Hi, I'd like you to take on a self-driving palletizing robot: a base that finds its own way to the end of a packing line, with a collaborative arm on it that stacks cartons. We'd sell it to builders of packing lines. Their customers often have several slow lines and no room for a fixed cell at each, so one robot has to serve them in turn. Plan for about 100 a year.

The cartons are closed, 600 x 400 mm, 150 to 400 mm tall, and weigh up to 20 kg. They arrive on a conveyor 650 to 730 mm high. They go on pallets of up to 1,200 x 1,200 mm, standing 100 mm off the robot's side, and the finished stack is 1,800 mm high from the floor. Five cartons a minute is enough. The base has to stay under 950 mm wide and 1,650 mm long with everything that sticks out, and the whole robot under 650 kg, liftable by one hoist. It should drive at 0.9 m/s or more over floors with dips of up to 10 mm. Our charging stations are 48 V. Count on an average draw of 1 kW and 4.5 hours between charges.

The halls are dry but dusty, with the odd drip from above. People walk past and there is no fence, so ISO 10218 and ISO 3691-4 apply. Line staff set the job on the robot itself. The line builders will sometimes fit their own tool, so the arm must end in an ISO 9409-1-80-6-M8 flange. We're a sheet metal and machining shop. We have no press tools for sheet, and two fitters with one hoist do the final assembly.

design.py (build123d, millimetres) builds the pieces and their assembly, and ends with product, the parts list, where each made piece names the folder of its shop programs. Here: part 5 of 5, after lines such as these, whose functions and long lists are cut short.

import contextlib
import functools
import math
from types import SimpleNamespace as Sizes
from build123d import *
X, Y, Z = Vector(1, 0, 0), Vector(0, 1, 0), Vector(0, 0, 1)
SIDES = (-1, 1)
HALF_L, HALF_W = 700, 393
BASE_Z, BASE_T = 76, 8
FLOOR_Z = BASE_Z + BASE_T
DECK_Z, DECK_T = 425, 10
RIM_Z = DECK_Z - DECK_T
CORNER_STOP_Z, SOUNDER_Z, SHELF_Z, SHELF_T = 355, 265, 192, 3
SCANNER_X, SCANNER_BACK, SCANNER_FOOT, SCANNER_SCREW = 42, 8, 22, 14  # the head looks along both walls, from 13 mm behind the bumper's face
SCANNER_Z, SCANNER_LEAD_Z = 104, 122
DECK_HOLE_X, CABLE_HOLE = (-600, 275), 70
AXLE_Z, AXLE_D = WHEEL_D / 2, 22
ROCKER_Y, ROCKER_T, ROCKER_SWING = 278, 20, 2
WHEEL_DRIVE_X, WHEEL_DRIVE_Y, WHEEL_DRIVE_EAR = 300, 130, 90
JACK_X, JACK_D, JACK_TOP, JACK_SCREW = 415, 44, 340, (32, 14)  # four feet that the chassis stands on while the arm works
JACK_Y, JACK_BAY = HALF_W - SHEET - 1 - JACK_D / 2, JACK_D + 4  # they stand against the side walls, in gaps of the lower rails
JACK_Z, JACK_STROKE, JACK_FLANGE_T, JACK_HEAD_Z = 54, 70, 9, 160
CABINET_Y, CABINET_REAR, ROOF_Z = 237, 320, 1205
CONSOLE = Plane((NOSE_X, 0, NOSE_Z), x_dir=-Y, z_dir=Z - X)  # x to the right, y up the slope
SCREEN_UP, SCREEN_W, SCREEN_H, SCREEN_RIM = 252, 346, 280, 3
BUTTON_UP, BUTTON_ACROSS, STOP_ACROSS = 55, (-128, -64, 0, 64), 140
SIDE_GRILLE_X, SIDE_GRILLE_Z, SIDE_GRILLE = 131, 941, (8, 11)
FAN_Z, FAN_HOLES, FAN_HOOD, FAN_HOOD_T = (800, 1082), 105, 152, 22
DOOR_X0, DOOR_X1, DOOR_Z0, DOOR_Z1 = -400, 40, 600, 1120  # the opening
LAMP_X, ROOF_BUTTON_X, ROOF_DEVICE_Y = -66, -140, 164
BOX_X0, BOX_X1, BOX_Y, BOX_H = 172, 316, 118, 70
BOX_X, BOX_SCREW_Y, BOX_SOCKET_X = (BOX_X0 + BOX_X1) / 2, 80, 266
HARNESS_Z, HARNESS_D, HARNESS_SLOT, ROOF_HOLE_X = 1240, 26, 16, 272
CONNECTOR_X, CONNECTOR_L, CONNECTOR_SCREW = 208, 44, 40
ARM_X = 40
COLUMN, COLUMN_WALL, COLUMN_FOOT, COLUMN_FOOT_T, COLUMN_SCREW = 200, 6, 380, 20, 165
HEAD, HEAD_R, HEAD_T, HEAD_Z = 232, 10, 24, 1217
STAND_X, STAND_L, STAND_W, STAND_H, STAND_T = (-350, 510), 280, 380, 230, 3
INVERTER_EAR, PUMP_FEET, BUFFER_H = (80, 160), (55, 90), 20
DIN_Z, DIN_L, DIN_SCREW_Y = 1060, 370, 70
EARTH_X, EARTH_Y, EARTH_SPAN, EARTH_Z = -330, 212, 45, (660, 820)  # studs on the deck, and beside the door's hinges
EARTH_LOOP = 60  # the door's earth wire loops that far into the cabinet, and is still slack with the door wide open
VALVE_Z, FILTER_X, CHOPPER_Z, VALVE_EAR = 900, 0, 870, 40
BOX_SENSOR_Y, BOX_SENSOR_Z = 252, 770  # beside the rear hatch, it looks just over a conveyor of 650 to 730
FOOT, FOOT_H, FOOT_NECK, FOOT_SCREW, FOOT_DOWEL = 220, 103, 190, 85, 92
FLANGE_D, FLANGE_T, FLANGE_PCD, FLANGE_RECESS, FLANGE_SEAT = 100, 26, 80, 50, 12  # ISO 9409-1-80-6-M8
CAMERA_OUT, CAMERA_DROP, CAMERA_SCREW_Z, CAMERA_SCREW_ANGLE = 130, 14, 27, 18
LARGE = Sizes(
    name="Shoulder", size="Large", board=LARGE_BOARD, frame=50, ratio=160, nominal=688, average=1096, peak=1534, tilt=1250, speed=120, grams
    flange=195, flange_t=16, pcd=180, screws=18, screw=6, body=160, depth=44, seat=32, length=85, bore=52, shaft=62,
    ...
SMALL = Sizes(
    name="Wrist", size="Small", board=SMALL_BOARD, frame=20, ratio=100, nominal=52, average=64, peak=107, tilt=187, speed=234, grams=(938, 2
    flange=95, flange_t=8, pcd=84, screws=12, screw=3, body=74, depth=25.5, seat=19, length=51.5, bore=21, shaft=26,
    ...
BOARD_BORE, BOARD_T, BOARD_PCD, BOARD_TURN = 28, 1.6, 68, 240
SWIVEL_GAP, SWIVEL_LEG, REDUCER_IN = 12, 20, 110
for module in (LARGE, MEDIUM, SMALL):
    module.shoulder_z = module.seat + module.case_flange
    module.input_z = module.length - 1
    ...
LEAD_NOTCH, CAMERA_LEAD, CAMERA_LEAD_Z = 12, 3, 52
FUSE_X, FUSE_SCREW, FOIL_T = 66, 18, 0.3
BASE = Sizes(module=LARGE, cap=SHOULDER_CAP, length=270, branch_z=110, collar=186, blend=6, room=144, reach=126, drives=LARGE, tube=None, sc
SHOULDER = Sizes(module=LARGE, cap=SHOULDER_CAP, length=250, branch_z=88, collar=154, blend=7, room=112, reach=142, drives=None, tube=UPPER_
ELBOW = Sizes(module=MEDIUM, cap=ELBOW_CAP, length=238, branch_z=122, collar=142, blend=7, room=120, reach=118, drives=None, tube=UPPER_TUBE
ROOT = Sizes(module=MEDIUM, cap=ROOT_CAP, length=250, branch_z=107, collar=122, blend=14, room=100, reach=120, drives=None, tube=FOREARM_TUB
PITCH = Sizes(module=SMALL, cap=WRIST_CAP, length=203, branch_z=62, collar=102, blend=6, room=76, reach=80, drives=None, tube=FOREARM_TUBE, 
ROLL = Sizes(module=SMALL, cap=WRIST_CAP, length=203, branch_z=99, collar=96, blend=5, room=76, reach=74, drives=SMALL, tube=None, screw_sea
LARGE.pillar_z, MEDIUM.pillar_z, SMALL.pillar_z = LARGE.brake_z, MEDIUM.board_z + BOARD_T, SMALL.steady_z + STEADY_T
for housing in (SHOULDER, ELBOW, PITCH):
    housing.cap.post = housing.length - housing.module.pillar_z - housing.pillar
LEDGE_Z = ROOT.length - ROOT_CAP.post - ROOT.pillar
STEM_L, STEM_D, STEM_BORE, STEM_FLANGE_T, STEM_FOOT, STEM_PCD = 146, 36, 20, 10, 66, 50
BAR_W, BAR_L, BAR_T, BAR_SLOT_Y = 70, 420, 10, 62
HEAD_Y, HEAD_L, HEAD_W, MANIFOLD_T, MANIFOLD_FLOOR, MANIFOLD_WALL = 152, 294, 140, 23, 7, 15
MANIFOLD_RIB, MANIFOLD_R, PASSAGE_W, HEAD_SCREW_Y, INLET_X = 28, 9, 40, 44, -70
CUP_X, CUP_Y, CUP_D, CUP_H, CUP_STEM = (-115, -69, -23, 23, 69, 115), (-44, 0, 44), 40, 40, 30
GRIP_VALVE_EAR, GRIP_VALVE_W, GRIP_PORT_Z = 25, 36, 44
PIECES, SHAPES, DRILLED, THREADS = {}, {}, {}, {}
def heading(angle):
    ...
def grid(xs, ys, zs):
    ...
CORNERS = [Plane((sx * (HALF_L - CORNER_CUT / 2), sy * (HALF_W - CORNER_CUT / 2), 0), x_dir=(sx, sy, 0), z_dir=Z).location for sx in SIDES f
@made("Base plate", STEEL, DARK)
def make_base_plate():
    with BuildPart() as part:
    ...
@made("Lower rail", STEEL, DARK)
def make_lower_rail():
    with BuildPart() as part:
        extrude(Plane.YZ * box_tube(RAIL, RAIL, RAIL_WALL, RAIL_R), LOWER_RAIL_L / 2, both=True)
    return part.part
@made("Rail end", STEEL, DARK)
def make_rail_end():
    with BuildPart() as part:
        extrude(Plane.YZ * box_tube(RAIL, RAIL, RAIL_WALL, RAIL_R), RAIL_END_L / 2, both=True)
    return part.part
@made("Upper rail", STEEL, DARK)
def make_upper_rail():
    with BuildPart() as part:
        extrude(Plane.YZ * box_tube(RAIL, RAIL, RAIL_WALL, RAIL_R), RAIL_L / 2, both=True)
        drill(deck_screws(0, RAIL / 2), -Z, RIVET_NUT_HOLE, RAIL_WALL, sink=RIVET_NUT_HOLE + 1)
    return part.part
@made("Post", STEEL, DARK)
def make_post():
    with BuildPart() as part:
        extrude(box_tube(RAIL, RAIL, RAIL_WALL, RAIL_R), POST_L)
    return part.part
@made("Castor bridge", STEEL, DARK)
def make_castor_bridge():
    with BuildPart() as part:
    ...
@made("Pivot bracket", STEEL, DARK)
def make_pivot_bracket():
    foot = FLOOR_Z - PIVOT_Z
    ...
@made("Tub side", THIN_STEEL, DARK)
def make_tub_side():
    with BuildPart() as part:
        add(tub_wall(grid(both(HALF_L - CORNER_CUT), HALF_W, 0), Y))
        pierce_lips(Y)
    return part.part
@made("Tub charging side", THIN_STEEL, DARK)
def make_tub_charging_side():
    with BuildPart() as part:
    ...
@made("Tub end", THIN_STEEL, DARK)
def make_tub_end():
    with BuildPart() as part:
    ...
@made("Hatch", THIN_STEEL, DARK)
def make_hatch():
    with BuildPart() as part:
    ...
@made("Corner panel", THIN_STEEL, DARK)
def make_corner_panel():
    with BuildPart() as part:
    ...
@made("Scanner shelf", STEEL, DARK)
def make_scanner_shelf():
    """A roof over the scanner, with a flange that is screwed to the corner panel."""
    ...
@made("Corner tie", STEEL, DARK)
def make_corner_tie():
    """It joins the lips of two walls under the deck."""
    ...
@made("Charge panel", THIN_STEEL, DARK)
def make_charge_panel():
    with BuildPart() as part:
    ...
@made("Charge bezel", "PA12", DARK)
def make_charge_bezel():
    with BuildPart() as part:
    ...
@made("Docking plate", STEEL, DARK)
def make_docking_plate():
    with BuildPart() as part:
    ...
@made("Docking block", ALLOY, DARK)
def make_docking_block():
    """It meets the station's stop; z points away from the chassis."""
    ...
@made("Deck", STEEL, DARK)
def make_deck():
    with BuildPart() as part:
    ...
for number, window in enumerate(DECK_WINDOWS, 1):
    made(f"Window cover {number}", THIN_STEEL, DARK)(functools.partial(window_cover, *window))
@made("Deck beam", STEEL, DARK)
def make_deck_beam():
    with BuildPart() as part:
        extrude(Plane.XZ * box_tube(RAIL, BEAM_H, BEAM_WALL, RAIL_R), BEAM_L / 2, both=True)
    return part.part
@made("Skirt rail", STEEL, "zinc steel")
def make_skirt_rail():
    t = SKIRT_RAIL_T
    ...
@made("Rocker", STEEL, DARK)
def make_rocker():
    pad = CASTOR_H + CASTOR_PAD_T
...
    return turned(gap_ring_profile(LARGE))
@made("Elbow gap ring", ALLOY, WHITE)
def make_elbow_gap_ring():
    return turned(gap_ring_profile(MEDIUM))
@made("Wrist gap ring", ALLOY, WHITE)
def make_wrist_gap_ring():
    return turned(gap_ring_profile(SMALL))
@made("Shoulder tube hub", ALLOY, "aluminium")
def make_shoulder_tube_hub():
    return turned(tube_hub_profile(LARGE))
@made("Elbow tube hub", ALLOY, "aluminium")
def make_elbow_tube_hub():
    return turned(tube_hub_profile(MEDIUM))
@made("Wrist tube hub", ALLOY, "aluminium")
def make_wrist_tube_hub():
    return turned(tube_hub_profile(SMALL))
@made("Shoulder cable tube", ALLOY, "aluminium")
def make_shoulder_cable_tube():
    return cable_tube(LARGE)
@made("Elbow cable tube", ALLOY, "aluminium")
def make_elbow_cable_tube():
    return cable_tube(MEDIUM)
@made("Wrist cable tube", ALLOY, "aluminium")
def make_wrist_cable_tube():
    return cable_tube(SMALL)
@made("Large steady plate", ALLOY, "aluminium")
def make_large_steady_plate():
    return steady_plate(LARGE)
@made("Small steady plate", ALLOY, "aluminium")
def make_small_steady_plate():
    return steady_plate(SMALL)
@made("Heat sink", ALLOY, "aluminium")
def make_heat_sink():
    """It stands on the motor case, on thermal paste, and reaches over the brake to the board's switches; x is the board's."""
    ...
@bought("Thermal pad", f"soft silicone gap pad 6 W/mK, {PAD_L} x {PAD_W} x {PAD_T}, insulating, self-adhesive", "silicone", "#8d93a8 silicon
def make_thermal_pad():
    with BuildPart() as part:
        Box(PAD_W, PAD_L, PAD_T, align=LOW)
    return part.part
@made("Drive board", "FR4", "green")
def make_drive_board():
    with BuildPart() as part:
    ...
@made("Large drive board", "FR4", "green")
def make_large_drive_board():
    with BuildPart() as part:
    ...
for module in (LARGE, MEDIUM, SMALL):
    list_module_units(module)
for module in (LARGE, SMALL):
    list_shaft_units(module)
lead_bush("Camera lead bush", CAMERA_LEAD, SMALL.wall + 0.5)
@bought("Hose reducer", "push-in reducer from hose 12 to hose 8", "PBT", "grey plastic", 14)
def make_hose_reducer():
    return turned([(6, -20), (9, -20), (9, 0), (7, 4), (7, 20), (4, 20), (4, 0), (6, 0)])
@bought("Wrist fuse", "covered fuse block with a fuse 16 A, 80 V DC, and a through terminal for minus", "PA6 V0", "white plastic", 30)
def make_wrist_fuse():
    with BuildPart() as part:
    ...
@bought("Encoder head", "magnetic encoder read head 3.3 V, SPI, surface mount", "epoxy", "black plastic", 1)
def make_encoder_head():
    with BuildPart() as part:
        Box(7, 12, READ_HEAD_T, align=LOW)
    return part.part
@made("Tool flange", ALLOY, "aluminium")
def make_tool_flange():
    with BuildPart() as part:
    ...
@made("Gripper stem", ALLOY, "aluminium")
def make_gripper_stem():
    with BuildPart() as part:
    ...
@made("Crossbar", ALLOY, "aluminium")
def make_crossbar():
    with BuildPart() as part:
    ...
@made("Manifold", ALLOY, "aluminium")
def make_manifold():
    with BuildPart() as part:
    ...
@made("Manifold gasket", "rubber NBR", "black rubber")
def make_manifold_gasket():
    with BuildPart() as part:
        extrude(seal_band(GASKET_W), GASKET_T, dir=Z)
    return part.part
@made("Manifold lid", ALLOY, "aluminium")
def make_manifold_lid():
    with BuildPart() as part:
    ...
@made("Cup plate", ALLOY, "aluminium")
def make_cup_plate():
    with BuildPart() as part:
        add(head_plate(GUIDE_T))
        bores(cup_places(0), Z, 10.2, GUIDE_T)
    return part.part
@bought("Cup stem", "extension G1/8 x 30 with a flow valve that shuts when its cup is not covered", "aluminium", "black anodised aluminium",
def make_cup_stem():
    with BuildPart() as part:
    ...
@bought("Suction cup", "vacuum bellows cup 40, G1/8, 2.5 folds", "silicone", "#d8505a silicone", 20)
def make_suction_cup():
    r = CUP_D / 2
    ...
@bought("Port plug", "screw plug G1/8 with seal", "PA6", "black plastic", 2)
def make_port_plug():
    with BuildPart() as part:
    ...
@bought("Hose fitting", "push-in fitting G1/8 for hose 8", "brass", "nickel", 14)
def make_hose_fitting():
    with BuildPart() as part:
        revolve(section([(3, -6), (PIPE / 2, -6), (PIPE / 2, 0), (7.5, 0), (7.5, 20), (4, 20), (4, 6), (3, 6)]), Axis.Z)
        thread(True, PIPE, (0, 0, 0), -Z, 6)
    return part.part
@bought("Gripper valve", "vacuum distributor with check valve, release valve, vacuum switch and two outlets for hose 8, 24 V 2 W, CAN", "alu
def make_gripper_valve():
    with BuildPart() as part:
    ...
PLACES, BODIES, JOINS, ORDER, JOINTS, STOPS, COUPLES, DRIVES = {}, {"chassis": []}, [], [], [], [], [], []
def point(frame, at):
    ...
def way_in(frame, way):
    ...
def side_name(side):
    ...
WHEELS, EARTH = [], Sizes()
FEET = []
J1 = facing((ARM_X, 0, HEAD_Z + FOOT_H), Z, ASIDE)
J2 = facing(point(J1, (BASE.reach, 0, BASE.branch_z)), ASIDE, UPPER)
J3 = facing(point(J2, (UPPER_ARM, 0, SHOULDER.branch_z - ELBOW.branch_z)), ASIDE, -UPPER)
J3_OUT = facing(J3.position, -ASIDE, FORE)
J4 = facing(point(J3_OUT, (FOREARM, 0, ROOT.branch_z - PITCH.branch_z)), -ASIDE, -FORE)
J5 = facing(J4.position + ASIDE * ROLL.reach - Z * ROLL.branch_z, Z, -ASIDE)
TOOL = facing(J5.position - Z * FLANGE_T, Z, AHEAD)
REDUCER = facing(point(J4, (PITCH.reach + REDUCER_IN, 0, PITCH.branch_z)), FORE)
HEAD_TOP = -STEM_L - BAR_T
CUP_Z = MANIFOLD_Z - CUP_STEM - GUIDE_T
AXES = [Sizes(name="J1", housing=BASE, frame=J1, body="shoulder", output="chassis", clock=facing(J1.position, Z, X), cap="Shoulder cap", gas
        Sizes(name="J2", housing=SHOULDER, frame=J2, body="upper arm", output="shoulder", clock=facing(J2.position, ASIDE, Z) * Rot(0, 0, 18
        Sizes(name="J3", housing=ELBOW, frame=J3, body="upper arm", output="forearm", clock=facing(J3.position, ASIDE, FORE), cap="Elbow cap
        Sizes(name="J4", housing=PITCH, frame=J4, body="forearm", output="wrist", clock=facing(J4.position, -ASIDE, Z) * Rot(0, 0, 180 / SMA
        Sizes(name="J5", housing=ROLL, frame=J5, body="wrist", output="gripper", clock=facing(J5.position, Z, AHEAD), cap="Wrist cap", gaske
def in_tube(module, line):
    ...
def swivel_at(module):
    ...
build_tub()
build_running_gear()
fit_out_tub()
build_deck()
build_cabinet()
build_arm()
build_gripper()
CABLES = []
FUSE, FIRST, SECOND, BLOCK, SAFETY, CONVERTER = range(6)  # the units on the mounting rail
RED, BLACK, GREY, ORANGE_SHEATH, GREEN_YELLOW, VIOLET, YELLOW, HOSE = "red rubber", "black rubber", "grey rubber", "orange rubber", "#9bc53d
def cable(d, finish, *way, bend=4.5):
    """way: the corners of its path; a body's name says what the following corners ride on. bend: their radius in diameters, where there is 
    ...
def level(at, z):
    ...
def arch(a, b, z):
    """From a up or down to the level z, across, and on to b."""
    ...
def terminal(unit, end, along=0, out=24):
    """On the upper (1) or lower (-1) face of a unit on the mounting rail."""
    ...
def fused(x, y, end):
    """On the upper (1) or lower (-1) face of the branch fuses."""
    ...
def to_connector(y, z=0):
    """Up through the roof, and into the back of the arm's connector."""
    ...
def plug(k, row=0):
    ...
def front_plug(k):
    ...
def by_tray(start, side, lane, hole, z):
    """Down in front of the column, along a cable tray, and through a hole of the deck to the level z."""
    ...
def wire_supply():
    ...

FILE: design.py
def wire_earth():
    case, corner = Vector(STAND_X[0] + 90, 145, DECK_Z + 55), Vector(DOOR_X0 - 110, INSIDE_Y - LUG_Z, EARTH.deck.Z)
    cable(4, GREEN_YELLOW, case, (case.X, EARTH_Y, case.Z), (case.X, EARTH_Y, EARTH.inverter.Z), EARTH.inverter)
    cable(4, GREEN_YELLOW, EARTH.deck, EARTH.deck - X * 30, corner, level(corner, EARTH.cabinet.Z), EARTH.cabinet)
    low, high = EARTH.wall + Z * 20, EARTH.door - Z * 20
    cable(4, GREEN_YELLOW, EARTH.wall, low, low - Y * EARTH_LOOP, "door", high - Y * EARTH_LOOP, high, EARTH.door)


def wire_chassis():
    front, rear = (Vector(x, 0, 0) for x in DECK_HOLE_X)
    under = RIM_Z - 24
    for corner in CORNERS:
        side, ahead = int(math.copysign(1, corner.position.Y)), corner.position.X < 0
        for lane, end in enumerate((Vector(-40, 0, CORNER_STOP_Z), Vector(SCANNER_BACK, 4, SCANNER_LEAD_Z))):
            behind = point(corner, (-64 + 14 * lane, end.Y + 14 * lane, end.Z))
            start = terminal(SAFETY, -1, -side * (10 + 14 * lane), 24 + 16 * ahead)
            cable(4, GREY, *by_tray(start, side, lane, front - X * 12 if ahead else rear + X * 12, under), level(behind, under), behind, point(corner, end))
        cable(3, GREY, *(point(corner, p) for p in ((SCANNER_BACK, -5, SCANNER_LEAD_Z), (-56, -5, SCANNER_LEAD_Z), (-56, 0, SOUNDER_Z), (-40, 0, SOUNDER_Z))))
    cable(4.5, GREY, *by_tray(terminal(SAFETY, -1, 0, 60), -1, 2, rear + X * 12, 220), (108, -215, 220), (108, -215, BASE_Z - 5), (108, -HALF_W, BASE_Z - 5))  # the bumper's four cores
    for side in SIDES:
        port = lambda x: Vector(WHEEL_DRIVE_X + x, side * WHEEL_DRIVE_Y, FLOOR_Z + 60)
        feed, bus = terminal(BLOCK, -1, -8 * side, 12), plug(8 + 2 * side)
        drop = lambda x, out, y: [(x, side * out, 630), (x, side * y, 570), (x, side * y, 330)]
        cable(8, BLACK, feed, level(feed, 880), (feed.X, side * 130, 800), *drop(rear.X - 16, 130, 12), level(port(0), 210), port(0))
        cable(4, GREY, bus, level(bus, 976), (-200, side * 160, 950), (-190, side * 160, 820), *drop(rear.X - 4, 160, 24), level(port(40), 210), port(40))
        cable(5, YELLOW, *by_tray(terminal(SAFETY, -1, -side * 18, 52), side, 3, rear, 240), level(port(-20), 240), port(-20))  # safe torque off and brake
        socket = Vector(56, side * (ROCKER_Y - ROCKER_T / 2 - 210), AXLE_Z)
        cable(9, ORANGE_SHEATH, port(-45), port(-45) + Z * 75, (150, socket.Y, FLOOR_Z + 135), f"{side_name(side)} rocker", socket + X * 50, socket)
        for end, x in zip(SIDES, (20, 54)):
            jack, y = Vector(end * JACK_X, side * (JACK_Y - JACK_D / 2), JACK_TOP - 20), side * (JACK_Y - 60)
            cable(5, GREY, port(x), level(port(x), jack.Z), (port(x).X, y, jack.Z), (jack.X, y, jack.Z), jack)


def wire_cabinet():
    on_console = lambda across, up, deep: point(CONSOLE.location, (across, up, -deep))
    for across, k in zip(BUTTON_ACROSS, (4, 2, 1)):
        cable(3, GREY, on_console(across, BUTTON_UP, 42), on_console(across, BUTTON_UP, 75), front_plug(k) - X * 35, front_plug(k))
    for across, along, z in ((STOP_ACROSS, 24, 990), (BUTTON_ACROSS[-1], -12, 980)):
        end = terminal(SAFETY, -1, along, 76)
        cable(4, GREY, on_console(across, BUTTON_UP, 42), on_console(across, BUTTON_UP, 70), (-620, -0.7 * across, z), level(end, z), end)
    cable(7, GREY, on_console(0, SCREEN_UP, 42), on_console(0, SCREEN_UP, 100), level(plug(8), 1060), plug(8))
    for side in SIDES:
        for n, x in enumerate((LAMP_X, ROOF_BUTTON_X)):
            start, end = Vector(x, side * ROOF_DEVICE_Y, ROOF_Z - 42), plug(8 + side * (7 - n))
            cable(3, GREY, start, level(start, 1148), (x - 20, side * 200, 1148), (-230, side * 200, 1148 - 8 * n), level(end, 1100), end)
    fans = [(SIDE_GRILLE_X - 55, 25 - INSIDE_Y, z - 40) for z in FAN_Z]
    for start, k, y in ((fans[0], 0, -186), (fans[1], 3, -194), ((SIDE_GRILLE_X, 36 - INSIDE_Y, SIDE_GRILLE_Z + 40), 4, -176)):
        cable(4, GREY, start, (start[0], y, start[2]), (-40, y, 985 + k), (-200, y, 985 + k), level(plug(k), 985 + k), plug(k))
    side_way = lambda y, z, k: [(150, y, z), (-40, y, 980), (-200, y, 980), level(plug(k), 980), plug(k)]
    past_tank, high = grid((HALF_L - 42, 390), BOX_SENSOR_Y, BOX_SENSOR_Z), 960
    cable(4, GREY, *past_tank, (past_tank[1].X, 0, high), (330, 0, high), (250, 122, high), *side_way(122, high, 12))
    cable(4, GREY, (ARM_X + COLUMN / 2 + 100, 0, VALVE_Z), (275, 0, VALVE_Z), (275, 60, 945), (240, 114, 945), *side_way(114, 945, 11))
    x = ROOF_HOLE_X
    cable(5, GREY, (BOX_SOCKET_X, 42 - BOX_Y, HARNESS_Z), (BOX_SOCKET_X, -24, HARNESS_Z), (BOX_SOCKET_X, -24, 1100), (200, -124, 1000), (-40, -124, 950), (-190, -124, 950), level(plug(5), 990), plug(5))
    inlet, y, z = Vector(ARM_X, FOOT_PLUG.depth - FOOT / 2, HEAD_Z + FOOT_PLUG.z), 5.5, HARNESS_Z + 7
    cable(4, GREY, inlet, inlet + Y * 60, (ARM_X + 46, y, z), (CONNECTOR_X - CONNECTOR_L / 2, y, z))
    cable(4, GREY, plug(9), level(plug(9), 1000), (-190, -134, 940), (-40, -134, 940), (206, -134, 1000), *to_connector(-12, 14))
    motor = Vector(STAND_X[1] - 42, 100, DECK_Z + BUFFER_H + 66)
    plus, minus = fused(18, 30, -1), terminal(BLOCK, -1, 0, 32)
    cable(4, RED, plus, level(plus, 990), (90, 190, 970), (220, 190, 900), (220, 150, 720), (330, 108, 540), motor + Y * 8)
    cable(4, BLACK, minus, level(minus, 900), (minus.X, 116, 800), (200, 116, 700), (330, 100, 540), motor)
    pump, tank, wall = Vector(STAND_X[1] - 26, 60, DECK_Z + BUFFER_H + 152), Vector(STAND_X[1] - 106, 60, DECK_Z + STAND_H + 125), ARM_X + COLUMN / 2 + 26
    cable(12, HOSE, pump, (300, pump.Y, pump.Z), (300, tank.Y, tank.Z), tank)
    cable(12, HOSE, tank - Y * 120, (330, -60, tank.Z), (260, -90, 800), (wall, -90, 800), (wall, -90, VALVE_Z), (wall, -27, VALVE_Z))
    ports = grid(FILTER_X + 30, (COLUMN / 2 + 26, COLUMN / 2 + 54), VALVE_Z)
    cable(12, HOSE, (wall, 27, VALVE_Z), (wall, ports[0].Y, VALVE_Z), ports[0])
    cable(12, HOSE, ports[1], (x + 14, ports[1].Y, VALVE_Z), (x + 14, 100, 1010), *to_connector(-3, 3))


HOSE_LINE, PLUS, MINUS, BUS = range(4)  # the arm's lines


def twisted(start, end, across, to, offset):
    """A line of a bundle that runs from start to end and turns on the way, from across to to; the offset's y lies along these."""
    axis = Axis((0, 0, 0), end - start)
    turn, first = across.get_signed_angle(to, axis.direction), across * offset.Y + across.cross(axis.direction) * offset.X
    return [start + (end - start) * f + first.rotate(axis, turn * f) for f in (0, 0.25, 0.5, 0.75, 1)]


def through_joint(axis, line, across, run):
    """From a corner that lies run before the output face to the top of the cable tube."""
    m, frame = axis.housing.module, axis.frame
    way = twisted(point(frame, Z * 5), point(frame, Z * m.tube_z), across, way_in(frame, Y), in_tube(m, line))
    return [axis.output, way[0] - way_in(frame, Z) * (run + 5), *way[:3], axis.body, *way[3:]]


def in_lane(module, line, z):
    return Vector(module.lane, module.lines[line][3], z)


def board_pin(module, socket, along=0):
    r, angle = module.board.sockets[socket]
    return heading(angle + BOARD_TURN) * r + heading(angle + BOARD_TURN + 90) * along + Z * (module.board_z + BOARD_T)


def line_end(axis, line, role):
    """The corners from the top of the cable tube, or of the lane beside the module, to a socket of the board or the hose's swivel."""
    m = axis.housing.module
    if line == HOSE_LINE:
        at, inside = swivel_at(m), SWIVEL_LEG / 2
        way = [at - Z * inside] if role == "tube" else [in_lane(m, line, at.Z), at + X * (SWIVEL_LEG + 2), at + X * inside]
    else:
        start = in_tube(m, line) if role == "tube" else in_lane(m, line, 0)
        end = board_pin(m, f"{role}_bus") if line == BUS else board_pin(m, f"{role}_power", m.board.power_pitch / 2 * (1 if (line == PLUS) == (role == "branch") else -1))
        _, first, second, _ = arch(start, end, m.tube_z + (30 if (role, line) == ("branch", BUS) else 22))
        way = [first, first + (second - first).normalized() * max((second - first).length, 7 * m.lines[line][0]), end]
    return [axis.body, *(point(axis.frame, p) for p in way)]


def at_branch(axis, line):
    return point(axis.frame, in_lane(axis.housing.module, line, axis.housing.branch_z))


def flipped(way):
    """The same path from its other end."""
    corners, body = [], None
    for item in way:
        if isinstance(item, str):
            body = item
        else:
            corners.append((body, item))
    return [item for pair in corners[::-1] for item in pair if item is not None]


def along_tube(start_frame, start, end_frame, end, line):
    """Through a link's tube, from one branch to the other."""
    a, b = point(start_frame, (start.reach + 40, 0, start.branch_z)), point(end_frame, (end.reach + 40, 0, end.branch_z))
    return twisted(a, b, way_in(start_frame, Y), way_in(end_frame, Y), Y * start.module.lines[line][3])


def wire_line(line, colour):
    """One of the arm's lines, from the connector on the roof, joint by joint, to the last one."""
    j1, j2, j3, j4, j5 = AXES
    thick, thin, sideways = LARGE.lines[line][0], SMALL.lines[line][0], lambda frame: way_in(frame, Y)
    leaves = lambda axis, role: flipped(line_end(axis, line, role))
    x, y, _ = in_tube(LARGE, line)
    cable(thick, colour, (CONNECTOR_X - CONNECTOR_L / 2, y, HARNESS_Z - x), *through_joint(j1, line, Y, HEAD_Z + FOOT_H - HARNESS_Z + x), *line_end(j1, line, "tube"))
    cable(thick, colour, *leaves(j1, "branch"), *through_joint(j2, line, sideways(J1), BASE.reach - LARGE.lane), *line_end(j2, line, "tube"))
    cable(thick, colour, *leaves(j2, "branch"), at_branch(j2, line), *along_tube(J2, SHOULDER, J3, ELBOW, line), at_branch(j3, line), *line_end(j3, line, "branch"))
    forearm, wrist = along_tube(J3_OUT, ROOT, J4, PITCH, line), [at_branch(j4, line), *line_end(j4, line, "branch")]
    elbow = lambda run: [*leaves(j3, "tube"), *flipped(through_joint(j3, line, sideways(J3_OUT), run))]
    if line == HOSE_LINE:
        cable(thick, colour, *elbow(ROOT.branch_z), forearm[0], REDUCER.position)
        cable(thin, colour, "forearm", REDUCER.position, *wrist)
    elif line == BUS:
        cable(thin, colour, *elbow(ROOT.branch_z), *forearm, *wrist)
    else:
        side = 1 if line == PLUS else -1
        at = lambda x, y, z: point(J3_OUT, (x, side * y, z))
        cable(thick, colour, *elbow(LEDGE_Z + 20), at(FUSE_X - 9, 5, LEDGE_Z + 20))
        cable(thin, colour, "forearm", at(FUSE_X - 9, 10, LEDGE_Z + 8), at(36, 12, LEDGE_Z + 8), at(36, 14, ROOT.branch_z), *forearm, *wrist)
    cable(thin, colour, *leaves(j4, "tube"), *flipped(through_joint(j4, line, sideways(J5), ROLL.reach - SMALL.lane)), *line_end(j5, line, "branch"))
    if line in (HOSE_LINE, BUS):
        x, port = SMALL.lines[line][3], GRIP_PORT_Z + 16 * (line == BUS) - STEM_L
        valve = [point(TOOL, (x, y, z)) for y, z in ((BAR_SLOT_Y, HEAD_TOP - 34), (BAR_SLOT_Y, port), (HEAD_Y - GRIP_VALVE_W / 2, port))]
        cable(thin, colour, *leaves(j5, "tube"), *flipped(through_joint(j5, line, way_in(TOOL, X), FLANGE_T - HEAD_TOP + 34)), *valve)


def motor_leads(m):
    """Where each of a motor's three leads starts at the winding, and the corner at which it rises beside the brake."""
    holes, ways = lead_holes(m)
    if m is not SMALL:
        return [(hole - Z * (lead_wall(m) + 3), hole + Z * 11) for hole in holes[::-1]]
    way = ways[0]
    bundle = [holes[0] + Z.cross(way) * p.X + Z * p.Y for p in (heading(a) * 0.6 * m.lead for a in (210, 90, -30))]
    return [(at - way * (lead_wall(m) + 0.5), at + way * out) for at, out in zip(bundle, (11, 9, 11))]


def wire_arm():
    for line, colour in enumerate((HOSE, RED, BLACK, VIOLET)):
        wire_line(line, colour)
    for colour, along, y, z in ((RED, 14, -112, -8), (BLACK, 24, -120, -16)):
        feed = terminal(BLOCK, 1, along, 4 - z)
        cable(LARGE.lines[PLUS][0], colour, feed, level(feed, DIN_Z + 76), (feed.X, y, DIN_Z + 76), (170, y, 1040), (ROOF_HOLE_X + z, -8, 1040), *to_connector(-8, z))
    cable(LARGE.lines[BUS][0], VIOLET, plug(7), level(plug(7), 966), (-70, 108, 966), (180, 108, 1010), (ROOF_HOLE_X - 8, 10, 1030), *to_connector(10, -8))
    start = terminal(SAFETY, 1, -28, 40)
    cable(3, RED, start, level(start, 1128), (start.X, 156, 1128), (150, 156, 1110), (ROOF_HOLE_X, 18, 1070), *to_connector(18))
    start = terminal(SAFETY, 1, -18, 46)
    cable(4, YELLOW, start, level(start, 1134), (start.X, 146, 1134), (150, 146, 1116), (ROOF_HOLE_X, 60, 1070), *to_connector(25))  # the speed monitor's tap of the bus
    for axis in AXES:
        m, frame = axis.housing.module, axis.frame
        at = lambda angle, r, z: point(frame, heading(angle) * r + Z * z)
        top, angle = m.board_z + BOARD_T, m.board.sockets["brake"][1] + BOARD_TURN + 20
        for k, (start, rise) in enumerate(motor_leads(m), -1):
            pin = board_pin(m, "motor", m.board.motor_pitch * k)
            cable(m.lead, ORANGE_SHEATH, axis.body, *(point(frame, p) for p in (start, *arch(rise, pin, top + m.board.arch))), bend=3.3)
        pin, inner, back = point(frame, board_pin(m, "brake")), m.brake / 2 - 4, m.brake_z + m.brake_t
        rise = m.board.d / 2 + 4.5
        cable(2, RED, axis.body, at(angle, inner, back), at(angle, inner, back + 7), at(angle, rise, back + 7), at(angle, rise, top + 18), pin + way_in(frame, Z) * 18, pin)
    socket = board_pin(SMALL, "camera")
    camera = [*arch(socket, Vector(-19, 44, 110), socket.Z + 28), (0, 44, 76), (0, 42, CAMERA_LEAD_Z), (0, CAMERA_OUT, CAMERA_LEAD_Z), (0, CAMERA_OUT, 30 - CAMERA_DROP)]
    cable(CAMERA_LEAD, "white rubber", "wrist", *(point(J5, p) for p in camera), bend=3.1)
    for side in SIDES:
        port, fitting = Vector(-GRIP_VALVE_W / 2 - 8, HEAD_Y + 9 * side, GRIP_PORT_Z - STEM_L), Vector(INLET_X, side * HEAD_Y, HEAD_TOP + 8)
        way = [port, level(fitting, port.Z), fitting] if side > 0 else [port, (INLET_X + 12, port.Y, port.Z), level(fitting, port.Z), fitting]
        cable(8, HOSE, "gripper", *(point(TOOL, p) for p in way))


wire_supply()
wire_earth()
wire_chassis()
wire_cabinet()
wire_arm()


# Through one suction head, from a cup to the hose
VACUUM = {"of": "air", "bar": -0.6, "bore": 4, "in": point(TOOL, (CUP_X[-1], HEAD_Y, CUP_Z - 4)), "out": point(TOOL, (INLET_X, HEAD_Y, HEAD_TOP + 3))}


def depth(body):
    return next((1 + depth(joint["on"]) for joint in JOINTS if joint["moves"] == body), 0)


def pose(swing, shoulder, elbow, flange):
    return {"J1": swing, "J2": shoulder, "J3": elbow, "J4": -shoulder - elbow, "J5": flange}


SHOW = [{"move": {"roll": 500, **pose(-8, 35, -65, 0)}, "seconds": 1.4},
        {"move": {**dict.fromkeys(FEET, JACK_Z), **pose(-8, -15, -72, 0)}, "seconds": 1.8},
        {"move": pose(-8, 15, -65, 0), "seconds": 0.7},
        {"move": pose(-98, 15, -65, 180), "seconds": 1.2},
        {"move": pose(-98, -42, -36, 180), "seconds": 1.1},
        {"move": pose(0, 20, -55, -180), "seconds": 2}]

def placed(name):
    return [place * SHAPES[name]() for place in PLACES[name]]


if __name__ == "__main__":
    assembly = Compound(children=[
        *placed("Base plate"),  # Base plate
        *placed("Pivot bracket"),  # Pivot bracket
        *placed("Lower rail"),  # Lower rail
        *placed("Rail end"),  # Rail end
        *placed("Post"),  # Post
        *placed("Upper rail"),  # Upper rail
        *placed("Castor bridge"),  # Castor bridge
        *placed("Battery cradle"),  # Battery cradle
        *placed("Clinch nut M6"),  # Clinch nut M6
        *placed("Inlet bracket"),  # Inlet bracket
        *placed("Tub charging side"),  # Tub charging side
        *placed("Clinch nut M4"),  # Clinch nut M4
        *placed("Tub side"),  # Tub side
        *placed("Tub end"),  # Tub end
        *placed("Corner tie"),  # Corner tie
        *placed("Rivet nut"),  # Rivet nut
        *placed("Rocker"),  # Rocker
        *placed("Castor pad"),  # Castor pad
        *placed("Rocker bush"),  # Rocker bush
        *placed("Rocker pin"),  # Rocker pin
        *placed("Screw with thread lock M6x12"),  # Screw with thread lock M6x12
        *placed("Gear motor"),  # Gear motor
        *placed("Gear motor shaft"),  # Gear motor shaft
        *placed("Drive wheel"),  # Drive wheel
        *placed("Wheel washer"),  # Wheel washer
        *placed("Screw with thread lock M8x20"),  # Screw with thread lock M8x20
        *placed("Screw with thread lock M6x20"),  # Screw with thread lock M6x20
        *placed("Castor wheel"),  # Castor wheel
        *placed("Castor plate"),  # Castor plate
        *placed("Castor fork"),  # Castor fork
        *placed("Screw with thread lock M8x16"),  # Screw with thread lock M8x16
        *placed("Earthing brush"),  # Earthing brush
        *placed("Levelling foot"),  # Levelling foot
        *placed("Levelling ram"),  # Levelling ram
        *placed("Screw with thread lock M6x16"),  # Screw with thread lock M6x16
        *placed("Battery inlet"),  # Battery inlet
        *placed("Battery"),  # Battery
        *placed("Wheel drive"),  # Wheel drive
        *placed("Corner panel"),  # Corner panel
        *placed("Scanner shelf"),  # Scanner shelf
        *placed("Button screw M4x10"),  # Button screw M4x10
        *placed("Grommet"),  # Grommet
        *placed("Corner stop button"),  # Corner stop button
        *placed("Panel nut"),  # Panel nut
        *placed("Sounder"),  # Sounder
        *placed("Button screw M4x8"),  # Button screw M4x8
        *placed("Safety scanner"),  # Safety scanner
        *placed("Screw M4x16"),  # Screw M4x16
        *placed("Hatch"),  # Hatch
        *placed("Charge panel"),  # Charge panel
        *placed("Charge bezel"),  # Charge bezel
        *placed("Charging contacts"),  # Charging contacts
        *placed("Charging socket"),  # Charging socket
        *placed("Tapping screw 2.9x9.5"),  # Tapping screw 2.9x9.5
        *placed("Screw M4x12"),  # Screw M4x12
        *placed("Bumper"),  # Bumper
        *placed("Docking plate"),  # Docking plate
        *placed("Button screw M5x20"),  # Button screw M5x20
        *placed("Lock nut M5"),  # Lock nut M5
        *placed("Docking block"),  # Docking block
        *placed("Screw M6x30"),  # Screw M6x30
        *placed("Deck"),  # Deck
        *placed("Deck beam"),  # Deck beam
        *placed("Front rail"),  # Front rail
        *placed("Window cover 1"),  # Window cover 1
        *placed("Window cover 2"),  # Window cover 2
        *placed("Window cover 3"),  # Window cover 3
        *placed("Window cover 4"),  # Window cover 4
        *placed("Window cover 5"),  # Window cover 5
        *placed("Window cover 6"),  # Window cover 6
        *placed("Window cover 7"),  # Window cover 7
        *placed("Deck grommet"),  # Deck grommet
        *placed("Earth stud"),  # Earth stud
        *placed("Earth lug"),  # Earth lug
        *placed("Lock nut M6"),  # Lock nut M6
        *placed("Skirt rail"),  # Skirt rail
        *placed("Screw with thread lock M8x35"),  # Screw with thread lock M8x35
        *placed("Button screw M8x16"),  # Button screw M8x16
        *placed("Button screw M4x16"),  # Button screw M4x16
        *placed("Column foot"),  # Column foot
        *placed("Column"),  # Column
        *placed("Gusset"),  # Gusset
        *placed("Column head"),  # Column head
        *placed("Dowel 8x24"),  # Dowel 8x24
        *placed("Screw with thread lock M10x30"),  # Screw with thread lock M10x30
        *placed("Mounting rail"),  # Mounting rail
        *placed("Button screw M5x8"),  # Button screw M5x8
        *placed("Vacuum valve"),  # Vacuum valve
        *placed("Screw M5x10"),  # Screw M5x10
        *placed("Brake chopper"),  # Brake chopper
        *placed("Vacuum filter"),  # Vacuum filter
        *placed("Branch fuses"),  # Branch fuses
        *placed("Inverter"),  # Inverter
        *placed("Screw M6x12"),  # Screw M6x12
        *placed("Rubber buffer"),  # Rubber buffer
        *placed("Vacuum pump"),  # Vacuum pump
        *placed("Stand"),  # Stand
        *placed("Controller"),  # Controller
        *placed("Vacuum tank"),  # Vacuum tank
        *placed("Fuse holder"),  # Fuse holder
        *placed("Contactor"),  # Contactor
        *placed("Terminal block"),  # Terminal block
        *placed("Safety controller"),  # Safety controller
        *placed("Converter"),  # Converter
        *placed("Roof seal"),  # Roof seal
        *placed("Cabinet vent side"),  # Cabinet vent side
        *placed("Cabinet front"),  # Cabinet front
        *placed("Cabinet roof"),  # Cabinet roof
        *placed("Cabinet door side"),  # Cabinet door side
        *placed("Lifting bar"),  # Lifting bar
        *placed("Toe block"),  # Toe block
        *placed("Padlock hasp"),  # Padlock hasp
        *placed("Screen stud"),  # Screen stud
        *placed("Hinge pin leaf"),  # Hinge pin leaf
        *placed("Door"),  # Door
        *placed("Hinge socket leaf"),  # Hinge socket leaf
        *placed("Door seal"),  # Door seal
        *placed("Lock body"),  # Lock body
        *placed("Lock spindle"),  # Lock spindle
        *placed("Lock tongue"),  # Lock tongue
        *placed("Screw M4x8"),  # Screw M4x8
        *placed("Touch panel"),  # Touch panel
        *placed("Screen glass"),  # Screen glass
        *placed("Cable tray"),  # Cable tray
        *placed("Grille filter"),  # Grille filter
        *placed("Tie mount"),  # Tie mount
        *placed("Fan filter"),  # Fan filter
        *placed("Fan hood"),  # Fan hood
        *placed("Fan"),  # Fan
        *placed("Tapping screw 4.2x38"),  # Tapping screw 4.2x38
        *placed("Voice unit"),  # Voice unit
        *placed("Blanking plug"),  # Blanking plug
        *placed("Isolator"),  # Isolator
        *placed("Isolator shaft"),  # Isolator shaft
        *placed("Isolator handle"),  # Isolator handle
        *placed("Screw with thread lock M4x16"),  # Screw with thread lock M4x16
        *placed("Green button"),  # Green button
        *placed("Yellow button"),  # Yellow button
        *placed("Emergency stop"),  # Emergency stop
        *placed("Roof lamp"),  # Roof lamp
        *placed("Lifting eye"),  # Lifting eye
        *placed("Roof grommet"),  # Roof grommet
        *placed("Arm connector"),  # Arm connector
        *placed("Screw M4x10"),  # Screw M4x10
        *placed("Standoff M5x70"),  # Standoff M5x70
        *placed("Adapter box"),  # Adapter box
        *placed("Service socket"),  # Service socket
        *placed("Button screw M5x12"),  # Button screw M5x12
        *placed("Washer M8"),  # Washer M8
        *placed("Screw with thread lock M8x25"),  # Screw with thread lock M8x25
        *placed("Cover seal"),  # Cover seal
        *placed("Rear cover seal"),  # Rear cover seal
        *placed("Skirt tail"),  # Skirt tail
        *placed("Service skirt"),  # Service skirt
        *placed("Skirt"),  # Skirt
        *placed("Hood"),  # Hood
        *placed("Right cheek"),  # Right cheek
        *placed("Left cheek"),  # Left cheek
        *placed("Hood back"),  # Hood back
        *placed("Box sensor"),  # Box sensor
        *placed("Rear hatch"),  # Rear hatch
        *placed("Hatch filter"),  # Hatch filter
        *placed("Shoulder housing"),  # Shoulder housing
        *placed("Upper arm tube"),  # Upper arm tube
        *placed("Elbow housing"),  # Elbow housing
        *placed("Sunk screw M5x16"),  # Sunk screw M5x16
        *placed("Shoulder reducer"),  # Shoulder reducer
        *placed("Shoulder reducer output"),  # Shoulder reducer output
        *placed("Shoulder wave generator"),  # Shoulder wave generator
        *placed("Shoulder rotor shaft"),  # Shoulder rotor shaft
        *placed("Screw with thread lock M4x45"),  # Screw with thread lock M4x45
        *placed("Shoulder rotor"),  # Shoulder rotor
        *placed("Large bearing inner ring"),  # Large bearing inner ring
        *placed("Large bearing outer ring"),  # Large bearing outer ring
        *placed("Shoulder motor case"),  # Shoulder motor case
        *placed("Shoulder stator"),  # Shoulder stator
        *placed("Shoulder lead bush"),  # Shoulder lead bush
        *placed("Large brake"),  # Large brake
        *placed("Large brake disc"),  # Large brake disc
        *placed("Screw with thread lock M4x30"),  # Screw with thread lock M4x30
        *placed("Large motor encoder ring"),  # Large motor encoder ring
        *placed("Set screw M3x6"),  # Set screw M3x6
        *placed("Heat sink"),  # Heat sink
        *placed("Thermal pad"),  # Thermal pad
        *placed("Standoff M4x35"),  # Standoff M4x35
        *placed("Shoulder tube hub"),  # Shoulder tube hub
        *placed("Shoulder cable tube"),  # Shoulder cable tube
        *placed("Screw with thread lock M6x35"),  # Screw with thread lock M6x35
        *placed("Shoulder gap ring"),  # Shoulder gap ring
        *placed("Shoulder seal"),  # Shoulder seal
        *placed("Elbow reducer"),  # Elbow reducer
        *placed("Elbow reducer output"),  # Elbow reducer output
        *placed("Elbow wave generator"),  # Elbow wave generator
        *placed("Elbow rotor shaft"),  # Elbow rotor shaft
        *placed("Screw with thread lock M4x40"),  # Screw with thread lock M4x40
        *placed("Elbow rotor"),  # Elbow rotor
        *placed("Elbow motor case"),  # Elbow motor case
        *placed("Elbow stator"),  # Elbow stator
        *placed("Elbow lead bush"),  # Elbow lead bush
        *placed("Medium brake"),  # Medium brake
        *placed("Medium brake disc"),  # Medium brake disc
        *placed("Elbow tube hub"),  # Elbow tube hub
        *placed("Elbow cable tube"),  # Elbow cable tube
        *placed("Screw with thread lock M6x30"),  # Screw with thread lock M6x30
        *placed("Elbow gap ring"),  # Elbow gap ring
        *placed("Elbow seal"),  # Elbow seal
        *placed("Base housing"),  # Base housing
        *placed("Screw with thread lock M8x30"),  # Screw with thread lock M8x30
        *placed("Base cover foil"),  # Base cover foil
        *placed("Arm foot"),  # Arm foot
        *placed("Foot socket"),  # Foot socket
        *placed("Screw M3x10"),  # Screw M3x10
        *placed("Harness bush"),  # Harness bush
        *placed("Forearm root"),  # Forearm root
        *placed("Forearm tube"),  # Forearm tube
        *placed("Hose clip"),  # Hose clip
        *placed("Wrist housing"),  # Wrist housing
        *placed("Sunk screw M4x12"),  # Sunk screw M4x12
        *placed("Hose reducer"),  # Hose reducer
        *placed("Wrist reducer"),  # Wrist reducer
        *placed("Wrist reducer output"),  # Wrist reducer output
        *placed("Wrist wave generator"),  # Wrist wave generator
        *placed("Wrist rotor shaft"),  # Wrist rotor shaft
        *placed("Screw with thread lock M3x30"),  # Screw with thread lock M3x30
        *placed("Wrist rotor"),  # Wrist rotor
        *placed("Small bearing inner ring"),  # Small bearing inner ring
        *placed("Small bearing outer ring"),  # Small bearing outer ring
        *placed("Wrist motor case"),  # Wrist motor case
        *placed("Wrist stator"),  # Wrist stator
        *placed("Wrist lead bush"),  # Wrist lead bush
        *placed("Small brake"),  # Small brake
        *placed("Small brake disc"),  # Small brake disc
        *placed("Screw with thread lock M3x25"),  # Screw with thread lock M3x25
        *placed("Small motor encoder ring"),  # Small motor encoder ring
        *placed("Set screw M3x12"),  # Set screw M3x12
        *placed("Standoff M3x15"),  # Standoff M3x15
        *placed("Wrist tube hub"),  # Wrist tube hub
        *placed("Wrist cable tube"),  # Wrist cable tube
        *placed("Screw with thread lock M3x20"),  # Screw with thread lock M3x20
        *placed("Wrist gap ring"),  # Wrist gap ring
        *placed("Wrist seal"),  # Wrist seal
        *placed("Flange housing"),  # Flange housing
        *placed("Camera lead bush"),  # Camera lead bush
        *placed("Screw with thread lock M4x20"),  # Screw with thread lock M4x20
        *placed("Flange cover foil"),  # Flange cover foil
        *placed("Tool flange"),  # Tool flange
        *placed("Dowel 8x20"),  # Dowel 8x20
        *placed("Large drive board"),  # Large drive board
        *placed("Encoder head"),  # Encoder head
        *placed("Screw with thread lock M3x8"),  # Screw with thread lock M3x8
        *placed("Large output encoder ring"),  # Large output encoder ring
        *placed("Set screw M3x10"),  # Set screw M3x10
        *placed("Standoff M3x25"),  # Standoff M3x25
        *placed("Large steady plate"),  # Large steady plate
        *placed("Large steady bearing inner ring"),  # Large steady bearing inner ring
        *placed("Large steady bearing outer ring"),  # Large steady bearing outer ring
        *placed("Standoff M4x100"),  # Standoff M4x100
        *placed("Large hose swivel"),  # Large hose swivel
        *placed("Base cap gasket"),  # Base cap gasket
        *placed("Shoulder cap"),  # Shoulder cap
        *placed("Standoff M4x80"),  # Standoff M4x80
        *placed("Shoulder cap gasket"),  # Shoulder cap gasket
        *placed("Standoff M4x45"),  # Standoff M4x45
        *placed("Elbow cap gasket"),  # Elbow cap gasket
        *placed("Elbow cap"),  # Elbow cap
        *placed("Drive board"),  # Drive board
        *placed("Small output encoder ring"),  # Small output encoder ring
        *placed("Standoff M3x10"),  # Standoff M3x10
        *placed("Small steady plate"),  # Small steady plate
        *placed("Small steady bearing inner ring"),  # Small steady bearing inner ring
        *placed("Small steady bearing outer ring"),  # Small steady bearing outer ring
        *placed("Standoff M3x35"),  # Standoff M3x35
        *placed("Small hose swivel"),  # Small hose swivel
        *placed("Wrist cap gasket"),  # Wrist cap gasket
        *placed("Wrist cap"),  # Wrist cap
        *placed("Screw M3x8"),  # Screw M3x8
        *placed("Standoff M4x50"),  # Standoff M4x50
        *placed("Wrist fuse"),  # Wrist fuse
        *placed("Forearm cap gasket"),  # Forearm cap gasket
        *placed("Forearm cap"),  # Forearm cap
        *placed("Screw with thread lock M12x45"),  # Screw with thread lock M12x45
        *placed("Camera bracket"),  # Camera bracket
        *placed("Camera"),  # Camera
        *placed("Camera lens"),  # Camera lens
        *placed("Screw M3x12"),  # Screw M3x12
        *placed("Gripper stem"),  # Gripper stem
        *placed("Crossbar"),  # Crossbar
        *placed("Manifold"),  # Manifold
        *placed("Manifold gasket"),  # Manifold gasket
        *placed("Manifold lid"),  # Manifold lid
        *placed("Hose fitting"),  # Hose fitting
        *placed("Port plug"),  # Port plug
        *placed("Cup stem"),  # Cup stem
        *placed("Cup plate"),  # Cup plate
        *placed("Suction cup"),  # Suction cup
        *placed("Gripper valve"),  # Gripper valve
    ])

    product = {
        "name": "Mobile palletizing robot with a five-axis collaborative arm",
        "yearly": 100,
        "pieces": {name: {**PIECES[name], **({"threads": THREADS[name]} if THREADS[name] else {})} for name in PLACES},
        "bodies": BODIES,
        "joins": JOINS,
        "joints": sorted(JOINTS, key=lambda joint: depth(joint["moves"])),
        "stops": STOPS,
        "couples": COUPLES,
        "drives": DRIVES,
        "rolls": {"along": [1, 0, 0], "wheels": WHEELS},
        "tools": [{"on": "Crossbar-1", "at": point(TOOL, (0, 0, CUP_Z - CUP_H)), "payload_kg": 20}],
        "tolerances": {name: {"features": [{"at": at, "position": zone} for at in foot_dowels(z)]} for name, z, zone in (("Arm foot", 5, 0.03), ("Column head", -5, 0.07))},
        "cables": CABLES,
        "order": ORDER,
        "show": SHOW,
        "spec": {"grams": 526000, "volts": 48, "watts": 1000, "run_hours": 4.5, "flows": [VACUUM]},
    }
